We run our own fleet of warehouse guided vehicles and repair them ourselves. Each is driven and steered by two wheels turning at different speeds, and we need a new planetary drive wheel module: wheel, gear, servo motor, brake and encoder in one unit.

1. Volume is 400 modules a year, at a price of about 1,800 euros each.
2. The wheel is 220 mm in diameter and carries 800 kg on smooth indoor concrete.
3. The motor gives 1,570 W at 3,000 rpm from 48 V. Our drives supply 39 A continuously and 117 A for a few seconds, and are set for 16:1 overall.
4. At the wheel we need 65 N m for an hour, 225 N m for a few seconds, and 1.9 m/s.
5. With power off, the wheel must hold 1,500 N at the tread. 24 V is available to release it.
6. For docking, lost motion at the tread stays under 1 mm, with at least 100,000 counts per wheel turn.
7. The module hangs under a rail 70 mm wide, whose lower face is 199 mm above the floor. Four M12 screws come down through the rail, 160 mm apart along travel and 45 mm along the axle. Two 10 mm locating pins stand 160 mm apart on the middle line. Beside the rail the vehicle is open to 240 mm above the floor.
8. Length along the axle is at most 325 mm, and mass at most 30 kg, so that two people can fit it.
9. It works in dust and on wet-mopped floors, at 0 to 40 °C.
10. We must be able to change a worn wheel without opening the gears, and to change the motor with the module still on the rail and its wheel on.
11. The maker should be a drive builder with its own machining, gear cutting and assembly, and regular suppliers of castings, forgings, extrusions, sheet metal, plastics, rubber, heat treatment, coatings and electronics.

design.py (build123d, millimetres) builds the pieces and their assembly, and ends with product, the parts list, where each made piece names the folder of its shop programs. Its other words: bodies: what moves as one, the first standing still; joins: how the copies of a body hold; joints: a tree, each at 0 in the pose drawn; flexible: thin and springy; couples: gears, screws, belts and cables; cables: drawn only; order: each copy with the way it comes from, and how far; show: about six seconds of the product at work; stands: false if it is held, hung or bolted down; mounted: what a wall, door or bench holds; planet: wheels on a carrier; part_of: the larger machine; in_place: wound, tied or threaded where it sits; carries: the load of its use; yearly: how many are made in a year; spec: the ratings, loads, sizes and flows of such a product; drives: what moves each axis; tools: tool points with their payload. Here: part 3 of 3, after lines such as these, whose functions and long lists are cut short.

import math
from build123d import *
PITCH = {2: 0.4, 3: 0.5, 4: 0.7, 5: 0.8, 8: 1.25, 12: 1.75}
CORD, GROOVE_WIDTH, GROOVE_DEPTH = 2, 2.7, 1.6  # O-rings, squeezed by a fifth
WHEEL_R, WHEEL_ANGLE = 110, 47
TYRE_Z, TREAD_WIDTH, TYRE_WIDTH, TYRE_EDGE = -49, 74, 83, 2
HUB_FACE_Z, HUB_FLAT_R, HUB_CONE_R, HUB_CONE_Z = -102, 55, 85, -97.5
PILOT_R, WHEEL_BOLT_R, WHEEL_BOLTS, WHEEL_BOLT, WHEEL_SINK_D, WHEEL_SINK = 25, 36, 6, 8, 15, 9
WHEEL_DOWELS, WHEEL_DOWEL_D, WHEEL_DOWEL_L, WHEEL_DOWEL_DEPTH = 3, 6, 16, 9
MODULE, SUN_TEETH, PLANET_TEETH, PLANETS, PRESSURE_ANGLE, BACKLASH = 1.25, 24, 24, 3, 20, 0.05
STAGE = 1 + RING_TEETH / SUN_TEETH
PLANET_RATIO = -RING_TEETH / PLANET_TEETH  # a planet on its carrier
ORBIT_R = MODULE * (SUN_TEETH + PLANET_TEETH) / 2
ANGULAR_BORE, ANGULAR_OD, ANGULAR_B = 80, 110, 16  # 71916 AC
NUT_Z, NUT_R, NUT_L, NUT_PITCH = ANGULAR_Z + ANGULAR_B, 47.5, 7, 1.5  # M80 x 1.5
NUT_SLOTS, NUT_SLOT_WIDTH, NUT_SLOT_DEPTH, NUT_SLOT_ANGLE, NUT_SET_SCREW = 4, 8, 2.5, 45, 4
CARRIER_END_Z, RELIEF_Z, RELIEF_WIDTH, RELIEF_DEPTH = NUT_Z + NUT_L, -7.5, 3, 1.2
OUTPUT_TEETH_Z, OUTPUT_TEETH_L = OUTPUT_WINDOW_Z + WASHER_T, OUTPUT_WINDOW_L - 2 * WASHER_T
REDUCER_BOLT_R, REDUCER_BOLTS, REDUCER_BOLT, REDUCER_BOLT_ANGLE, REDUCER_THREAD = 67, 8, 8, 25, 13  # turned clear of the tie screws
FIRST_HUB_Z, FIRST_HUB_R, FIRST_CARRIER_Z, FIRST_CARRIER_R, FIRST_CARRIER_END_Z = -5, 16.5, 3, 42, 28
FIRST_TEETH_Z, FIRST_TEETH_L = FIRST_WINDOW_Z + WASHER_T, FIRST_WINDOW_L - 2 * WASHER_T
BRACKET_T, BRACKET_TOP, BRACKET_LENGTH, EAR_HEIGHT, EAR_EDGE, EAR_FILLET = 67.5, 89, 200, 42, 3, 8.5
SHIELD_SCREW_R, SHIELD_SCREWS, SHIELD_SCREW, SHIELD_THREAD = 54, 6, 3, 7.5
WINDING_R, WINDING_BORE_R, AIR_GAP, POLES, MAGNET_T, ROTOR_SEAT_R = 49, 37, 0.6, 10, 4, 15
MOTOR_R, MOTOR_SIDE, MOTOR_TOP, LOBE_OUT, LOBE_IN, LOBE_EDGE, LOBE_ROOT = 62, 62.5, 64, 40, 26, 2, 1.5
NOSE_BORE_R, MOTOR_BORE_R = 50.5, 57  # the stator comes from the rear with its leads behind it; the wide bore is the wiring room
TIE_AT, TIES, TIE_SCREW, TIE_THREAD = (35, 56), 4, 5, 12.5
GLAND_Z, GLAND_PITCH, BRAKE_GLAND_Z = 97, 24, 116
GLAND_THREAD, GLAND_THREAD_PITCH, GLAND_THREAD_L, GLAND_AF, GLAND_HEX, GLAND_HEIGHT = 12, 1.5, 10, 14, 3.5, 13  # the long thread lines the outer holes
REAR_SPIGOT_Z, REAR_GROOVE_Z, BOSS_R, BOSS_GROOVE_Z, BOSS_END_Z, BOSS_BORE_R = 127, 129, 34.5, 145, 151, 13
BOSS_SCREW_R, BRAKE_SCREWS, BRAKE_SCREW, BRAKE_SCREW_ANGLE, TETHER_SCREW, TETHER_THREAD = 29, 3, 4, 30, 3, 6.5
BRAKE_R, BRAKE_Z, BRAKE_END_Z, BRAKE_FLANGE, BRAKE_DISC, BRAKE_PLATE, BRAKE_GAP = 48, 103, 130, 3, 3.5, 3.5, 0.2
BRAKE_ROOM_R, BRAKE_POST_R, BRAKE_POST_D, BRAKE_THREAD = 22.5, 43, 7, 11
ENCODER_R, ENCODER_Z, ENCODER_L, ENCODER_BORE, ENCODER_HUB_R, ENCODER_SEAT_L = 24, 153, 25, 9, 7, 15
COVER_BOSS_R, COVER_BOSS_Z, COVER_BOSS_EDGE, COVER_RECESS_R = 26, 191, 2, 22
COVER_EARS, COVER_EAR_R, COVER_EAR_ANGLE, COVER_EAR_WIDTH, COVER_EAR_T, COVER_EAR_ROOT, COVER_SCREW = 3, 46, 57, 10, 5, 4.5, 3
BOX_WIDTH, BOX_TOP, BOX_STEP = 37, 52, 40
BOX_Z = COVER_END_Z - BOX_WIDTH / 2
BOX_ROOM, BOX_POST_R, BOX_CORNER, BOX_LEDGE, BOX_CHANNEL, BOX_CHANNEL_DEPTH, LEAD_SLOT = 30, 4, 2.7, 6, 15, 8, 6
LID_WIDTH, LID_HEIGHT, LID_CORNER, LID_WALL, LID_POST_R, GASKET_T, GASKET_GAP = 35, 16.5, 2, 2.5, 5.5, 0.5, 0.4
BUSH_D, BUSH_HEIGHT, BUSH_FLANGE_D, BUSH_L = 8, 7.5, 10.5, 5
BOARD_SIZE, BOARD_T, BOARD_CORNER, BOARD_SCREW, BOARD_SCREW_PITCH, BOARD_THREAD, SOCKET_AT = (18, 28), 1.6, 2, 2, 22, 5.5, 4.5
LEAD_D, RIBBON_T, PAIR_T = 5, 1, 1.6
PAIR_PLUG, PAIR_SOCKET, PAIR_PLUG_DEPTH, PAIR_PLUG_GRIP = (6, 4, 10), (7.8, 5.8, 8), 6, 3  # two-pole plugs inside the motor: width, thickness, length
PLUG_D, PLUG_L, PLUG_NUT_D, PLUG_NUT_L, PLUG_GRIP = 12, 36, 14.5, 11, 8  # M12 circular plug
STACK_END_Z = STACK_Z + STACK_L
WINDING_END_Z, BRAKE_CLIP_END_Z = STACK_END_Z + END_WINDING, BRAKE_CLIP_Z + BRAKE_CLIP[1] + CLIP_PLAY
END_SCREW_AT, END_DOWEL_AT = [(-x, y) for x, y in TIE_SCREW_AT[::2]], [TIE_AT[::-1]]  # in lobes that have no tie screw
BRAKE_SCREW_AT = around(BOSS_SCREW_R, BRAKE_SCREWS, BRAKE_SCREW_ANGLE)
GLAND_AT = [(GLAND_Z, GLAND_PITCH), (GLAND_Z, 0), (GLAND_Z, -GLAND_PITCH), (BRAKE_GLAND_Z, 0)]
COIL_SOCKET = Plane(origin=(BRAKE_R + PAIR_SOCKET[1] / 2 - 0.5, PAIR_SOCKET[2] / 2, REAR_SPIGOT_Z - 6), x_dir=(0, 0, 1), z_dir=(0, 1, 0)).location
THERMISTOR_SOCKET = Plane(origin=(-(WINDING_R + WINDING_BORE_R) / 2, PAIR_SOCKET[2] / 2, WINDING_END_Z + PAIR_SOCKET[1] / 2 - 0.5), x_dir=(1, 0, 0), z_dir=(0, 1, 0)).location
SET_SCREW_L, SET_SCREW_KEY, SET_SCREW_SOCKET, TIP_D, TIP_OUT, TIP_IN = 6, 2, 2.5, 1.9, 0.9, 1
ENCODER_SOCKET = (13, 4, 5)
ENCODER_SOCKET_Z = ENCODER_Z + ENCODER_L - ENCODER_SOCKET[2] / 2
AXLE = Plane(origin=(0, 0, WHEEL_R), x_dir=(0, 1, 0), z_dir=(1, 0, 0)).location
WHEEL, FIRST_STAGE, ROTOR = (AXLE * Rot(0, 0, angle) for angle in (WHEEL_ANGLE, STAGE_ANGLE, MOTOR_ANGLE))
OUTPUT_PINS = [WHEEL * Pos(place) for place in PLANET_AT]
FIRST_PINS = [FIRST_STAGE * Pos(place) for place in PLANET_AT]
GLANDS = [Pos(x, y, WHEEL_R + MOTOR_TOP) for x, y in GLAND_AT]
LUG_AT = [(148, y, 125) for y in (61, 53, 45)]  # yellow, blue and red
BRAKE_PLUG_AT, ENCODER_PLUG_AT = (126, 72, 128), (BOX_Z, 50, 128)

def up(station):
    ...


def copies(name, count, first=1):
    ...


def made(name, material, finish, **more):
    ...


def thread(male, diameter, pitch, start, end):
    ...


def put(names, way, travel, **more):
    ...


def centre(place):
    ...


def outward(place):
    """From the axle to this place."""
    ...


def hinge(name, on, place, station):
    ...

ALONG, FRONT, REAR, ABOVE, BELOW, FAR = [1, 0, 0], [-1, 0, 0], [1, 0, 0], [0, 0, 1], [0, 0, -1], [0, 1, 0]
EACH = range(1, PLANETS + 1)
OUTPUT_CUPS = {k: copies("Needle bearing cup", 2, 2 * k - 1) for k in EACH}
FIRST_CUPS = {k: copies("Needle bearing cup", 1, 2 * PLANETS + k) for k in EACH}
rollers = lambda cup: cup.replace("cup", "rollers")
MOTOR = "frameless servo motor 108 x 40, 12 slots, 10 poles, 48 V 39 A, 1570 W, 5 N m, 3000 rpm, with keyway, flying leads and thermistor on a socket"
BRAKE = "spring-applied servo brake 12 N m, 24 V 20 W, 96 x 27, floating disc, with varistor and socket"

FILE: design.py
ENCODER = "hollow-shaft optical encoder 48 x 25, bore 9, 2500 lines, wire-saving (commutation on A, B and Z at power-up), 5 V"
TAPER = "taper roller bearing 32918, 90 x 125 x 23"
ANGULAR = "angular contact ball bearing 71916 AC, 80 x 110 x 16"
NEEDLE = "drawn cup needle bearing HK1212, 12 x 18 x 12"
GLAND = "nickel-plated gland M12 x 1.5, thread 10 long, for a 5 mm cable, IP68"
SET_SCREW = "set screw with brass tip M4 x 6, socket 2"
PAIR_PLUG_NAME = "keyed and latching crimp plug, 2 contacts, pitch 2, 3 A, 150 C"
BLACK = "black anodised"


def lead(finish, *points, d=LEAD_D):
    return {"d": d, "finish": finish, "through": [["frame", list(place), list(way)] for place, way in points]}


def in_motor(station, radius, angle, along=0, out=0, turn=0):
    """A place of a cable inside the motor, with its heading: along the axle, outward, and round it from the far side toward the top."""
    c, s = math.cos(math.radians(angle)), math.sin(math.radians(angle))
    return (station, radius * c, WHEEL_R + radius * s), (along, out * c - turn * s, out * s + turn * c)


def through_gland(k, height):
    """From this height above the axle up through a gland."""
    x, y = GLAND_AT[k]
    return [((x, y, WHEEL_R + height), ABOVE), ((x, y, WHEEL_R + MOTOR_TOP + GLAND_HEIGHT), ABOVE)]


def phase_way(k):
    """From the rear face of the end winding, in an arc of four diameters, to a gland."""
    x, y = GLAND_AT[k]
    root, bend = math.sqrt(((WINDING_R + WINDING_BORE_R) / 2) ** 2 - y**2), 4 * LEAD_D
    angle = math.acos(1 - (x - WINDING_END_Z) / bend)
    return [((WINDING_END_Z, y, WHEEL_R + root), (math.sin(angle), 0, math.cos(angle))), *through_gland(k, root + bend * math.sin(angle))]


def pair_way(side, socket, *between):
    """From the end of the black cable's sheath, under its gland, round the wiring room to a plug."""
    back = PAIR_PLUG[2] - PAIR_PLUG_DEPTH
    return [((BRAKE_GLAND_Z, side * PAIR_T / 2, WHEEL_R + SHEATH_END), BELOW), *between, *[(centre(AXLE * socket * up(z)), BELOW) for z in (back + 2, back - PAIR_PLUG_GRIP)]]


def into(place):
    x, y, z = place
    return [((x, y, z + 5), BELOW), ((x, y, z - PLUG_GRIP), BELOW)]


SOCKET_TOP, BUSH_AT = WHEEL_R + BOX_TOP - BOX_LEDGE + BOARD_T, WHEEL_R + BOX_TOP + GASKET_GAP + BUSH_HEIGHT
SLOT_AT = BOX_Z + (BOX_ROOM - LEAD_SLOT) / 2
SHEATH_END, PAIR_R = MOTOR_TOP - GLAND_THREAD_L, (BRAKE_R + MOTOR_BORE_R) / 2

product = {
    "name": "Planetary drive wheel module, 220 mm, 16:1, 48 V",
    "yearly": 400,
    "pieces": {
        **made("Tyre", "rubber", "#26235c plastic"),  # of TYRE_COMPOUND: it cures like any rubber, whereas thermoplastic TPU would void at this thickness
        **made("Wheel hub", "ductile iron", "black paint"),
        **made("Output carrier", "alloy steel 42CrMo4", "bright steel", threads=[thread(True, ANGULAR_BORE, NUT_PITCH, (0, 0, RELIEF_Z + RELIEF_WIDTH), (0, 0, CARRIER_END_Z))]),
        **made("Preload shim", "spring steel", "bright steel"),
        **made("Locknut", "steel C45", "blackened steel", threads=[thread(False, ANGULAR_BORE, NUT_PITCH, (0, 0, 0), (0, 0, NUT_L))]),
        **made("Reducer housing", "alloy steel 42CrMo4", "blackened steel"),
        **made("First ring", "alloy steel 42CrMo4", "blackened steel"),
        **made("Output planet", "case-hardening steel 16MnCr5", "steel"),
        **made("First planet", "case-hardening steel 16MnCr5", "steel"),
        **made("Output pin", "bearing steel 100Cr6", "ground steel"),
        **made("First pin", "bearing steel 100Cr6", "ground steel"),
        **made("Thrust washer", "spring steel", "bright steel"),
        **made("Second sun", "case-hardening steel 16MnCr5", "steel"),
        **made("First carrier", "alloy steel 42CrMo4", "steel"),
        **made("First sun", "case-hardening steel 16MnCr5", "steel"),
        **made("Thrust ring", "phosphor bronze", "bronze"),
        **made("Bracket", "aluminium 6061-T6", BLACK),
        **made("Front shield", "aluminium 6061-T6", "aluminium"),
        **made("Motor shaft", "steel C45", "ground steel"),
        **made("Motor housing", "aluminium 6063-T6", BLACK),
        **made("Rear shield", "aluminium 6061-T6", BLACK),
        **made("Rear cover", "aluminium 6061-T6", BLACK),
        **made("Box lid", "aluminium 6061-T6", BLACK),
        **made("Lid gasket", "rubber NBR", "black rubber"),
        **made("Junction board", "FR4", "green"),
        "Motor stator": {"bought": MOTOR, "material": "laminated silicon steel", "finish": "steel", "grams": 1000},
        "Motor winding": {"bought": MOTOR, "material": "copper, impregnated", "finish": "copper", "grams": 680},
        "Motor rotor": {"bought": MOTOR, "material": "steel yoke with neodymium magnets", "finish": "nickel", "grams": 720},
        "Brake body": {"bought": BRAKE, "material": "mild steel S235", "finish": "zinc steel", "grams": 830,
                       "threads": [thread(False, BRAKE_SCREW, PITCH[BRAKE_SCREW], (x, y, BRAKE_END_Z), (x, y, BRAKE_END_Z - BRAKE_THREAD)) for x, y in BRAKE_SCREW_AT]},
        "Brake armature": {"bought": BRAKE, "material": "mild steel S235", "finish": "nitrided grey steel", "grams": 145},
        "Brake disc": {"bought": BRAKE, "material": "splined disc with linings", "finish": "black linings", "grams": 35},
        "Brake hub": {"bought": "splined hub for the 12 N m servo brake, bore 20 with keyway, 42 x 16", "material": "steel C45", "finish": "blackened steel", "grams": 115},
        "Encoder body": {"bought": ENCODER, "material": "aluminium", "finish": "dark grey plastic", "grams": 70},
        "Encoder tether": {"bought": ENCODER, "material": "stainless spring steel 301", "finish": "steel", "grams": 1.7, "flexible": True},
        "Encoder hub": {"bought": ENCODER, "material": "stainless steel 303", "finish": "steel", "grams": 15},
        "Taper bearing cup": {"bought": TAPER, "material": "bearing steel 100Cr6", "finish": "ground steel", "grams": 220},
        "Taper bearing cone": {"bought": TAPER, "material": "bearing steel 100Cr6", "finish": "ground steel", "grams": 580},
        "Angular bearing outer ring": {"bought": ANGULAR, "material": "bearing steel 100Cr6", "finish": "ground steel", "grams": 165},
        "Angular bearing balls": {"bought": ANGULAR, "material": "steel balls in a brass cage", "finish": "brass", "grams": 90},
        "Angular bearing inner ring": {"bought": ANGULAR, "material": "bearing steel 100Cr6", "finish": "ground steel", "grams": 135},
        "Needle bearing cup": {"bought": NEEDLE, "material": "case-hardened sheet steel", "finish": "bright steel", "grams": 5.5},
        "Needle bearing rollers": {"bought": NEEDLE, "material": "bearing steel 100Cr6 needles in a steel cage", "finish": "bright steel", "grams": 4.5},
        **{f"{name} bearing {ring} ring": {"bought": f"BEARING {size}"} for name, size in (("Pilot", 6900), ("Front", 6004), ("Rear", 6202)) for ring in ("outer", "inner")},
        "Output seal": {"bought": "rotary shaft seal 100 x 130 x 12, type AS, nbr", "material": "rubber NBR", "finish": "black rubber", "grams": 110},
        "Input seal": {"bought": "rotary shaft seal 18 x 35 x 7, type A, nbr", "material": "rubber NBR", "finish": "black rubber", "grams": 8},
        **{f"{name} O-ring": {"bought": f"ORING {bore}x{CORD}", "material": "rubber NBR"} for name, bore in (("Housing", 116), ("Bore", 112), ("Gear", 97), ("Shield", 110), ("Cover", 65))},
        "Wheel screw": {"bought": "ISO4762 M8x20", "finish": "blackened steel"},
        "Reducer screw": {"bought": "ISO4762 M8x80", "finish": "blackened steel"},
        **{f"{name} screw": {"bought": f"ISO4762 {size}", "finish": "zinc steel"} for name, size in
           (("Shield", "M3x10"), ("End", "M3x10"), ("Tie", "M5x85"), ("Brake", "M4x30"), ("Encoder", "M4x12"), ("Tether", "M3x6"), ("Cover", "M3x10"), ("Lid", "M3x20"), ("Board", "M2x6"))},
        "Tie washer": {"bought": "ISO7089 M5", "finish": "zinc steel"},
        "Tie lock washer": {"bought": "spring lock washer M5, DIN 7980, square section, 5.1 x 8.8 x 1.6", "material": "zinc steel", "finish": "zinc steel", "grams": 0.42},
        "Locknut set screw": {"bought": SET_SCREW, "material": "steel, 45H", "finish": "black steel", "grams": 0.3,
                              "threads": [thread(True, NUT_SET_SCREW, PITCH[NUT_SET_SCREW], (0, 0, TIP_OUT), (0, 0, SET_SCREW_L))]},
        "Set screw tip": {"bought": SET_SCREW, "material": "brass", "finish": "brass", "grams": 0.05},
        "Wheel dowel": {"bought": "ISO2338 6x16", "finish": "blackened steel"},
        "Clocking dowel": {"bought": "ISO2338 5x30"},
        "Stator pin": {"bought": "ISO2338 4x10"},
        "End dowel": {"bought": "ISO2338 4x10"},
        "Sun key": {"bought": "parallel key DIN6885 A 5 x 5 x 14, steel C45", "material": "steel C45", "finish": "bright steel", "grams": 2.5},
        "Brake key": {"bought": "parallel key DIN6885 A 6 x 6 x 14, steel C45", "material": "steel C45", "finish": "bright steel", "grams": 3.6},

        "Sun circlip": {"bought": "shaft circlip DIN 471 14 x 1, groove 13.4 x 1.1", "material": "spring steel", "finish": "blackened steel", "grams": 0.7, "flexible": True},
        "Brake circlip": {"bought": "shaft circlip DIN 471 20 x 1.2, groove 19 x 1.3", "material": "spring steel", "finish": "blackened steel", "grams": 1.3, "flexible": True},
        "Spline circlip": {"bought": "shaft circlip DIN 471 24 x 1.2, groove 22.9 x 1.3", "material": "spring steel", "finish": "blackened steel", "grams": 1.8, "flexible": True},
        "Bearing circlip": {"bought": "bore circlip DIN 472 42 x 1.75, groove 44.5 x 1.85", "material": "spring steel", "finish": "blackened steel", "grams": 5.5, "flexible": True},
        "Wave washer": {"bought": "wave spring washer for bearing 6202, 34.6 x 29 x 0.4, 60 N", "material": "spring steel", "finish": "bright steel", "grams": 0.9, "flexible": True},
        "Gland body": {"bought": GLAND, "material": "brass", "finish": "nickel-plated", "grams": 10, "threads": [thread(True, GLAND_THREAD, GLAND_THREAD_PITCH, (0, 0, 0), (0, 0, -GLAND_THREAD_L))]},
        "Gland seal": {"bought": GLAND, "material": "rubber", "finish": "black", "grams": 0.5},
        "Gland nut": {"bought": GLAND, "material": "brass", "finish": "nickel-plated", "grams": 4.5},
        "Cable bush": {"bought": "strain-relief grommet, hole 8, wall 2.5, round cable 5", "material": "rubber", "finish": "black rubber", "grams": 0.5},
        "Phase lug": {"bought": "crimp ring terminal M6, 6 mm2, 48 A", "material": "copper, tinned", "finish": "tin", "grams": 3},
        "Brake plug": {"bought": "M12 circular cable plug, keyed, 4 contacts, 60 V 4 A", "material": "PA6", "finish": "black plastic", "grams": 14},
        "Encoder plug": {"bought": "M12 circular cable plug, keyed, 8 contacts, shielded, 30 V 2 A", "material": "PA6", "finish": "black plastic", "grams": 15},
        **{f"{name} plug": {"bought": PAIR_PLUG_NAME, "material": "PPS", "finish": "white plastic", "grams": 0.4} for name in ("Coil", "Thermistor")},
        "Rating label": {"bought": "self-adhesive polyester rating label 35 x 31", "material": "PET", "finish": "white plastic", "grams": 0.3},
    },
    "bodies": {
        "frame": ["Bracket-1"],
        "wheel": ["Output carrier-1", "Tyre-1", "Wheel hub-1", *copies("Wheel screw", WHEEL_BOLTS), *copies("Wheel dowel", WHEEL_DOWELS), "Taper bearing cone-1", "Angular bearing inner ring-1",
                  "Preload shim-1", "Locknut-1", "Locknut set screw-1", "Set screw tip-1", "Pilot bearing outer ring-1", *copies("Output pin", PLANETS), *copies("Thrust washer", 2 * PLANETS), *copies("Needle bearing rollers", 2 * PLANETS)],
        **{f"output planet {k}": [f"Output planet-{k}", *OUTPUT_CUPS[k]] for k in EACH},
        "first stage": ["First carrier-1", "Second sun-1", "Spline circlip-1", "Pilot bearing inner ring-1", *copies("First pin", PLANETS), *copies("Thrust washer", 2 * PLANETS, 2 * PLANETS + 1),
                        *copies("Needle bearing rollers", PLANETS, 2 * PLANETS + 1)],
        **{f"first planet {k}": [f"First planet-{k}", *FIRST_CUPS[k]] for k in EACH},
        "rotor": ["Motor shaft-1", "Motor rotor-1", "First sun-1", "Sun key-1", "Sun circlip-1", "Front bearing inner ring-1", "Rear bearing inner ring-1", "Brake disc-1", "Brake hub-1", "Brake key-1",
                  "Brake circlip-1", "Encoder hub-1", "Encoder screw-1"],
    },
    # Every screw goes in with medium threadlocker. The lip seals and needle cups are sold oversize, and drawn at their nominal size.
    "joins": [
        ["Tyre-1", "Wheel hub-1", "overmould"],  # cast onto the grooved rim, which is left unpainted, blasted and primed with bonding agent
        *[[piece, "Output carrier-1", "press"] for piece in ("Taper bearing cone-1", "Angular bearing inner ring-1", "Pilot bearing outer ring-1", *copies("Output pin", PLANETS), *copies("Wheel dowel", WHEEL_DOWELS))],
        *[[piece, "Reducer housing-1", "press"] for piece in ("Taper bearing cup-1", "Angular bearing outer ring-1", "Output seal-1", "Clocking dowel-1")],
        *[[cup, f"Output planet-{k}", "press"] for k in EACH for cup in OUTPUT_CUPS[k]],
        *[[cup, f"First planet-{k}", "press"] for k in EACH for cup in FIRST_CUPS[k]],
        *[[piece, "First carrier-1", "press"] for piece in ("Second sun-1", *copies("First pin", PLANETS))],  # the sun by a tight spline, against its circlip
        *[[piece, "Front shield-1", "press"] for piece in ("Thrust ring-1", "Input seal-1", "Front bearing outer ring-1")],
        *[[piece, "Motor shaft-1", "press"] for piece in ("Motor rotor-1", "Front bearing inner ring-1", "Rear bearing inner ring-1")],
        ["Motor stator-1", "Motor housing-1", "press"],  # shrunk in at 150 C
        *[[piece, "Motor housing-1", "press"] for piece in ("Stator pin-1", "End dowel-1")],
        ["Rating label-1", "Motor housing-1", "glue"],
    ],
    "joints": [
        hinge("wheel", "frame", AXLE, TYRE_Z),
        *[hinge(f"output planet {k}", "wheel", pin, OUTPUT_TEETH_Z + OUTPUT_TEETH_L / 2) for k, pin in zip(EACH, OUTPUT_PINS)],
        hinge("first stage", "frame", AXLE, FIRST_HUB_Z),
        *[hinge(f"first planet {k}", "first stage", pin, FIRST_TEETH_Z + FIRST_TEETH_L / 2) for k, pin in zip(EACH, FIRST_PINS)],
        hinge("rotor", "frame", AXLE, STACK_END_Z),
    ],
    "couples": [
        *[{"follows": f"output planet {k}", "drive": "wheel", "ratio": PLANET_RATIO, "between": [f"Output planet-{k}", "Reducer housing-1"], "planet": True} for k in EACH],
        {"follows": "first stage", "drive": "wheel", "ratio": STAGE, "between": ["Second sun-1", "Output planet-1"], "planet": True},
        *[{"follows": f"first planet {k}", "drive": "first stage", "ratio": PLANET_RATIO, "between": [f"First planet-{k}", "First ring-1"], "planet": True} for k in EACH],
        {"follows": "rotor", "drive": "first stage", "ratio": STAGE, "between": ["First sun-1", "First planet-1"], "planet": True},
    ],
    # 5 N m x 16 at 94% efficiency; 3000 rpm / 16. The peak, three times the rating for seconds, is an estimate.
    "drives": [{"joint": "wheel", "by": ["Motor stator-1", "Motor rotor-1"], "rated": 75, "peak": 225, "speed": 1125, "brake": True}],
    "tools": [{"on": "Bracket-1", "at": [BRACKET_T / 2, 0, WHEEL_R + BRACKET_TOP], "payload_kg": 800}],
    # Battery, fuse, contactor, servo drive and stop button are the vehicle's; a stop cuts the first two rails.
    # 48 V, 39 A (117 A for seconds), from the servo drive: yellow, blue and red leads of 6 mm2 to phases U, V and W.
    # 24 V, 0.85 A, from the drive's brake output: one pair of the black 4 x 0.5 mm2 cable to the coil plug; the other takes the thermistor plug to the drive's input.
    # 5 V, 0.15 A, from the drive's encoder port: four shielded pairs (supply, A, B, Z) to J2 of the junction board, and a ribbon from J1 to the encoder.
    "cables": [
        lead("yellow silicone", *phase_way(0), ((111, 32, 203), (0.87, 0.5, 0)), ((140, 54, 174), (0.4, 0.4, -0.82)), *into(LUG_AT[0])),
        lead("#4a78d0 silicone", *phase_way(1), ((108, 12, 203), (0.67, 0.74, 0)), ((141, 45, 178), (0.42, 0.45, -0.79)), *into(LUG_AT[1])),
        lead("red silicone", *phase_way(2), ((112, -18, 203), (0.93, 0.37, 0)), ((135, 2, 189), (0.5, 0.75, -0.43)), ((148, 36, 165), (0.05, 0.55, -0.83)), *into(LUG_AT[2])),
        lead("black rubber", *through_gland(3, SHEATH_END), ((117, 20, 211), (0.08, 1, 0)), ((123, 64, 180), (0.1, 0.45, -0.89)), *into(BRAKE_PLUG_AT)),
        lead("black PTFE", *pair_way(1, COIL_SOCKET, in_motor(117, BRAKE_R + PAIR_T, 79, turn=-1), in_motor(120, PAIR_R + 1, 45, along=0.1, turn=-1)), d=PAIR_T),
        lead("white PTFE", *pair_way(-1, THERMISTOR_SOCKET, in_motor(114, BRAKE_R + PAIR_T, 101, along=-0.4, turn=1), in_motor(104, PAIR_R, 124, along=-0.4, turn=1),
                                     in_motor(97, WINDING_R - 1, 150, along=-0.2, out=-0.3, turn=1)), d=PAIR_T),
        lead("black rubber", ((BOX_Z, 5, BUSH_AT), FAR), ((BOX_Z, LID_WIDTH / 2 + BUSH_L, BUSH_AT), FAR), *into(ENCODER_PLUG_AT)),
        lead("grey plastic", ((BOX_Z - SOCKET_AT, 0, SOCKET_TOP), ABOVE), ((BOX_Z - SOCKET_AT, 0, SOCKET_TOP + 6), ABOVE), ((BOX_Z, 5, BUSH_AT), (0.3, 0.95, 0)), d=RIBBON_T),
        lead("grey plastic", ((ENCODER_SOCKET_Z, 0, WHEEL_R + ENCODER_R + ENCODER_SOCKET[1] / 2), ABOVE), ((SLOT_AT, 0, WHEEL_R + BOSS_R + 1), ABOVE), ((SLOT_AT, 0, SOCKET_TOP + 6), ABOVE),
             (((SLOT_AT + BOX_Z + SOCKET_AT) / 2, 0, SOCKET_TOP + 9.75), FRONT), ((BOX_Z + SOCKET_AT, 0, SOCKET_TOP + 6), BELOW), ((BOX_Z + SOCKET_AT, 0, SOCKET_TOP), BELOW), d=RIBBON_T),
    ],
    # The gears are greased as they go in. The motor is closed and test-run before it meets the reducer.
    "order": [
        *[{"group": f"{stage.lower()} planet {k}", "steps": [
            {"put": [f"{stage} planet-{k}"]},
            *[put([cup, rollers(cup)], way, 20) for cup, way in zip(cups[k], (FRONT, REAR))],
            *[put(washer, way, 10) for washer, way in zip(copies("Thrust washer", 2, 2 * (before + k) - 1), (FRONT, REAR))]]}  # grease keeps them in their recesses
          for stage, cups, before in (("Output", OUTPUT_CUPS, 0), ("First", FIRST_CUPS, PLANETS)) for k in EACH],
        {"group": "output", "steps": [
            {"put": ["Output carrier-1"]},
            put(copies("Wheel dowel", WHEEL_DOWELS), FRONT, 30),
            put("Taper bearing cone-1", REAR, 80),
            put(["Pilot bearing outer ring-1", "Pilot bearing inner ring-1"], REAR, 65),
            *[put(f"@output planet {k}", outward(pin), 45) for k, pin in zip(EACH, OUTPUT_PINS)],
            put(copies("Output pin", PLANETS), REAR, 65)]},
        {"group": "reducer", "steps": [
            {"put": ["Reducer housing-1"]},
            put("Clocking dowel-1", REAR, 20),
            put("Taper bearing cup-1", FRONT, 45),
            put("@output", FRONT, 95),
            put("Preload shim-1", REAR, 35),  # gauged and ground at this step
            put(["Angular bearing outer ring-1", "Angular bearing balls-1", "Angular bearing inner ring-1"], REAR, 35),  # pressed on both rings at once
            put("Locknut-1", REAR, 20),
            put(["Locknut set screw-1", "Set screw tip-1"], outward(OUTPUT_PINS[0]), 40),
            put("Output seal-1", FRONT, 30),
            put("Housing O-ring-1", REAR, 25),
            put("First ring-1", REAR, 25),
            put("Bore O-ring-1", REAR, 30)]},
        {"group": "first stage", "steps": [
            {"put": ["Second sun-1"]},
            put("Spline circlip-1", REAR, 20),
            put("First carrier-1", REAR, 20),
            *[put(f"@first planet {k}", outward(pin), 40) for k, pin in zip(EACH, FIRST_PINS)],
            put(copies("First pin", PLANETS), REAR, 30)]},
        {"group": "shaft", "steps": [
            {"put": ["Motor shaft-1"]},
            put("Motor rotor-1", FRONT, 90),
            put("Brake key-1", outward(ROTOR * Pos(ORBIT_R, 0)), 35),
            put("Brake hub-1", REAR, 70),
            put("Brake circlip-1", REAR, 55),
            put(["Rear bearing outer ring-1", "Rear bearing inner ring-1"], REAR, 40)]},  # pressed on by its inner ring
        {"group": "input", "steps": [
            {"put": ["Front shield-1"]},
            put("Thrust ring-1", FRONT, 10),
            put(["Front bearing outer ring-1", "Front bearing inner ring-1"], REAR, 20),  # pressed in by its outer ring
            put("Bearing circlip-1", REAR, 10),
            put("Gear O-ring-1", REAR, 30),
            put("@shaft", REAR, 55),  # the inner ring stands on a sleeve, through the empty seat of the seal
            put("Input seal-1", FRONT, 35),
            {"put": ["Sun key-1"], "path": [[8 * v for v in outward(ROTOR * Pos(ORBIT_R, 0))], [-25, 0, 0]]},
            put("First sun-1", FRONT, 25),
            put("Sun circlip-1", FRONT, 10)]},
        *[{"group": f"gland {k}", "steps": [{"put": [f"Gland body-{k}", f"Gland seal-{k}", f"Gland nut-{k}"]}]} for k in range(1, len(GLANDS) + 1)],
        {"group": "rear end", "steps": [
            {"put": ["Rear shield-1"]},
            put("Wave washer-1", FRONT, 25),
            put(["Brake body-1", "Brake armature-1", "Brake disc-1"], FRONT, 15),
            put(copies("Brake screw", BRAKE_SCREWS), REAR, 35),
            put("Shield O-ring-1", FRONT, 35),
            put("Cover O-ring-1", REAR, 15),
            put("Coil plug-1", ABOVE, 45)]},  # its pair reaches 70 out of the open housing
        {"group": "lid", "steps": [{"put": ["Box lid-1"]}, put("Cable bush-1", FAR, 15)]},
        {"group": "motor", "steps": [
            {"put": ["Motor housing-1"]},
            put("Stator pin-1", BELOW, 20),
            put("End dowel-1", REAR, 15),
            put(["Motor stator-1", "Motor winding-1"], REAR, 100),  # its leads trail; they are threaded from the open end once the housing has cooled
            *[put(f"@gland {k}", ABOVE, 35) for k in range(1, len(GLANDS) + 1)],
            {"put": ["Thermistor plug-1"], "path": [[0, 0, PAIR_PLUG_DEPTH + 1], [45, 0, 0]]},
            put("@input", FRONT, 145),  # between centres, in a plastic sleeve that fills the air gap and is drawn out at the rear
            put(copies("Shield screw", SHIELD_SCREWS), FRONT, 30),
            put("@rear end", REAR, 70),  # nothing is pressed: the bearing finds its seat, then the released disc its hub, then spigot and dowel
            put(copies("End screw", len(END_SCREW_AT)), REAR, 35),
            put(["Encoder body-1", "Encoder tether-1", "Encoder hub-1"], REAR, 25),
            put("Encoder screw-1", REAR, 25),
            put(copies("Tether screw", 2), REAR, 35),
            put("Rear cover-1", REAR, 45),
            put(copies("Cover screw", COVER_EARS), REAR, 60),
            put("Junction board-1", ABOVE, 20),
            put(copies("Board screw", 2), ABOVE, 20),
            put("Lid gasket-1", ABOVE, 20),
            put("@lid", ABOVE, 25),
            put(copies("Lid screw", 4), ABOVE, 30),
            put("Bore O-ring-2", FRONT, 60),
            put("Rating label-1", [0, -1, 0], 20)]},
        *[{"group": f"tie {k}", "steps": [{"put": [f"Tie screw-{k}"]}, put(f"Tie lock washer-{k}", FRONT, 90), put(f"Tie washer-{k}", FRONT, 90)]} for k in range(1, TIES + 1)],
        {"group": "tyred wheel", "steps": [{"put": ["Wheel hub-1"]}, {"put": ["Tyre-1"], "in_place": "poured"}]},
        {"put": ["Bracket-1"]},
        put("@reducer", FRONT, 35),
        put(copies("Reducer screw", REDUCER_BOLTS), REAR, 95),
        put("@first stage", REAR, 130),
        put("@motor", REAR, 70),
        *[put(f"@tie {k}", REAR, 95) for k in range(1, TIES + 1)],
        put([*copies("Phase lug", 3), "Brake plug-1", "Encoder plug-1"], FAR, 60),
        put("@tyred wheel", FRONT, 105),
        put(copies("Wheel screw", WHEEL_BOLTS), FRONT, 35),
    ],
    "show": [{"move": {"wheel": 360}, "seconds": 2.5}, {"move": {"wheel": 900}, "seconds": 1.5, "steady": True}, {"move": {"wheel": 720}, "seconds": 2}],
    "stands": False,
    "mounted": ["Bracket-1"],
    "part_of": "automated guided vehicle",
    "carries": [{"on": ["Tyre-1"], "newtons": 7850, "way": ABOVE}],
    "spec": {
        "size": [COVER_BOSS_Z - HUB_FACE_Z, 2 * WHEEL_R, 2 * WHEEL_R],
        "grams": 25000,
        "volts": 48,
        "watts": 1570,
        "loads": [{"joint": "wheel", "newton_metres": 225}],
    },
}
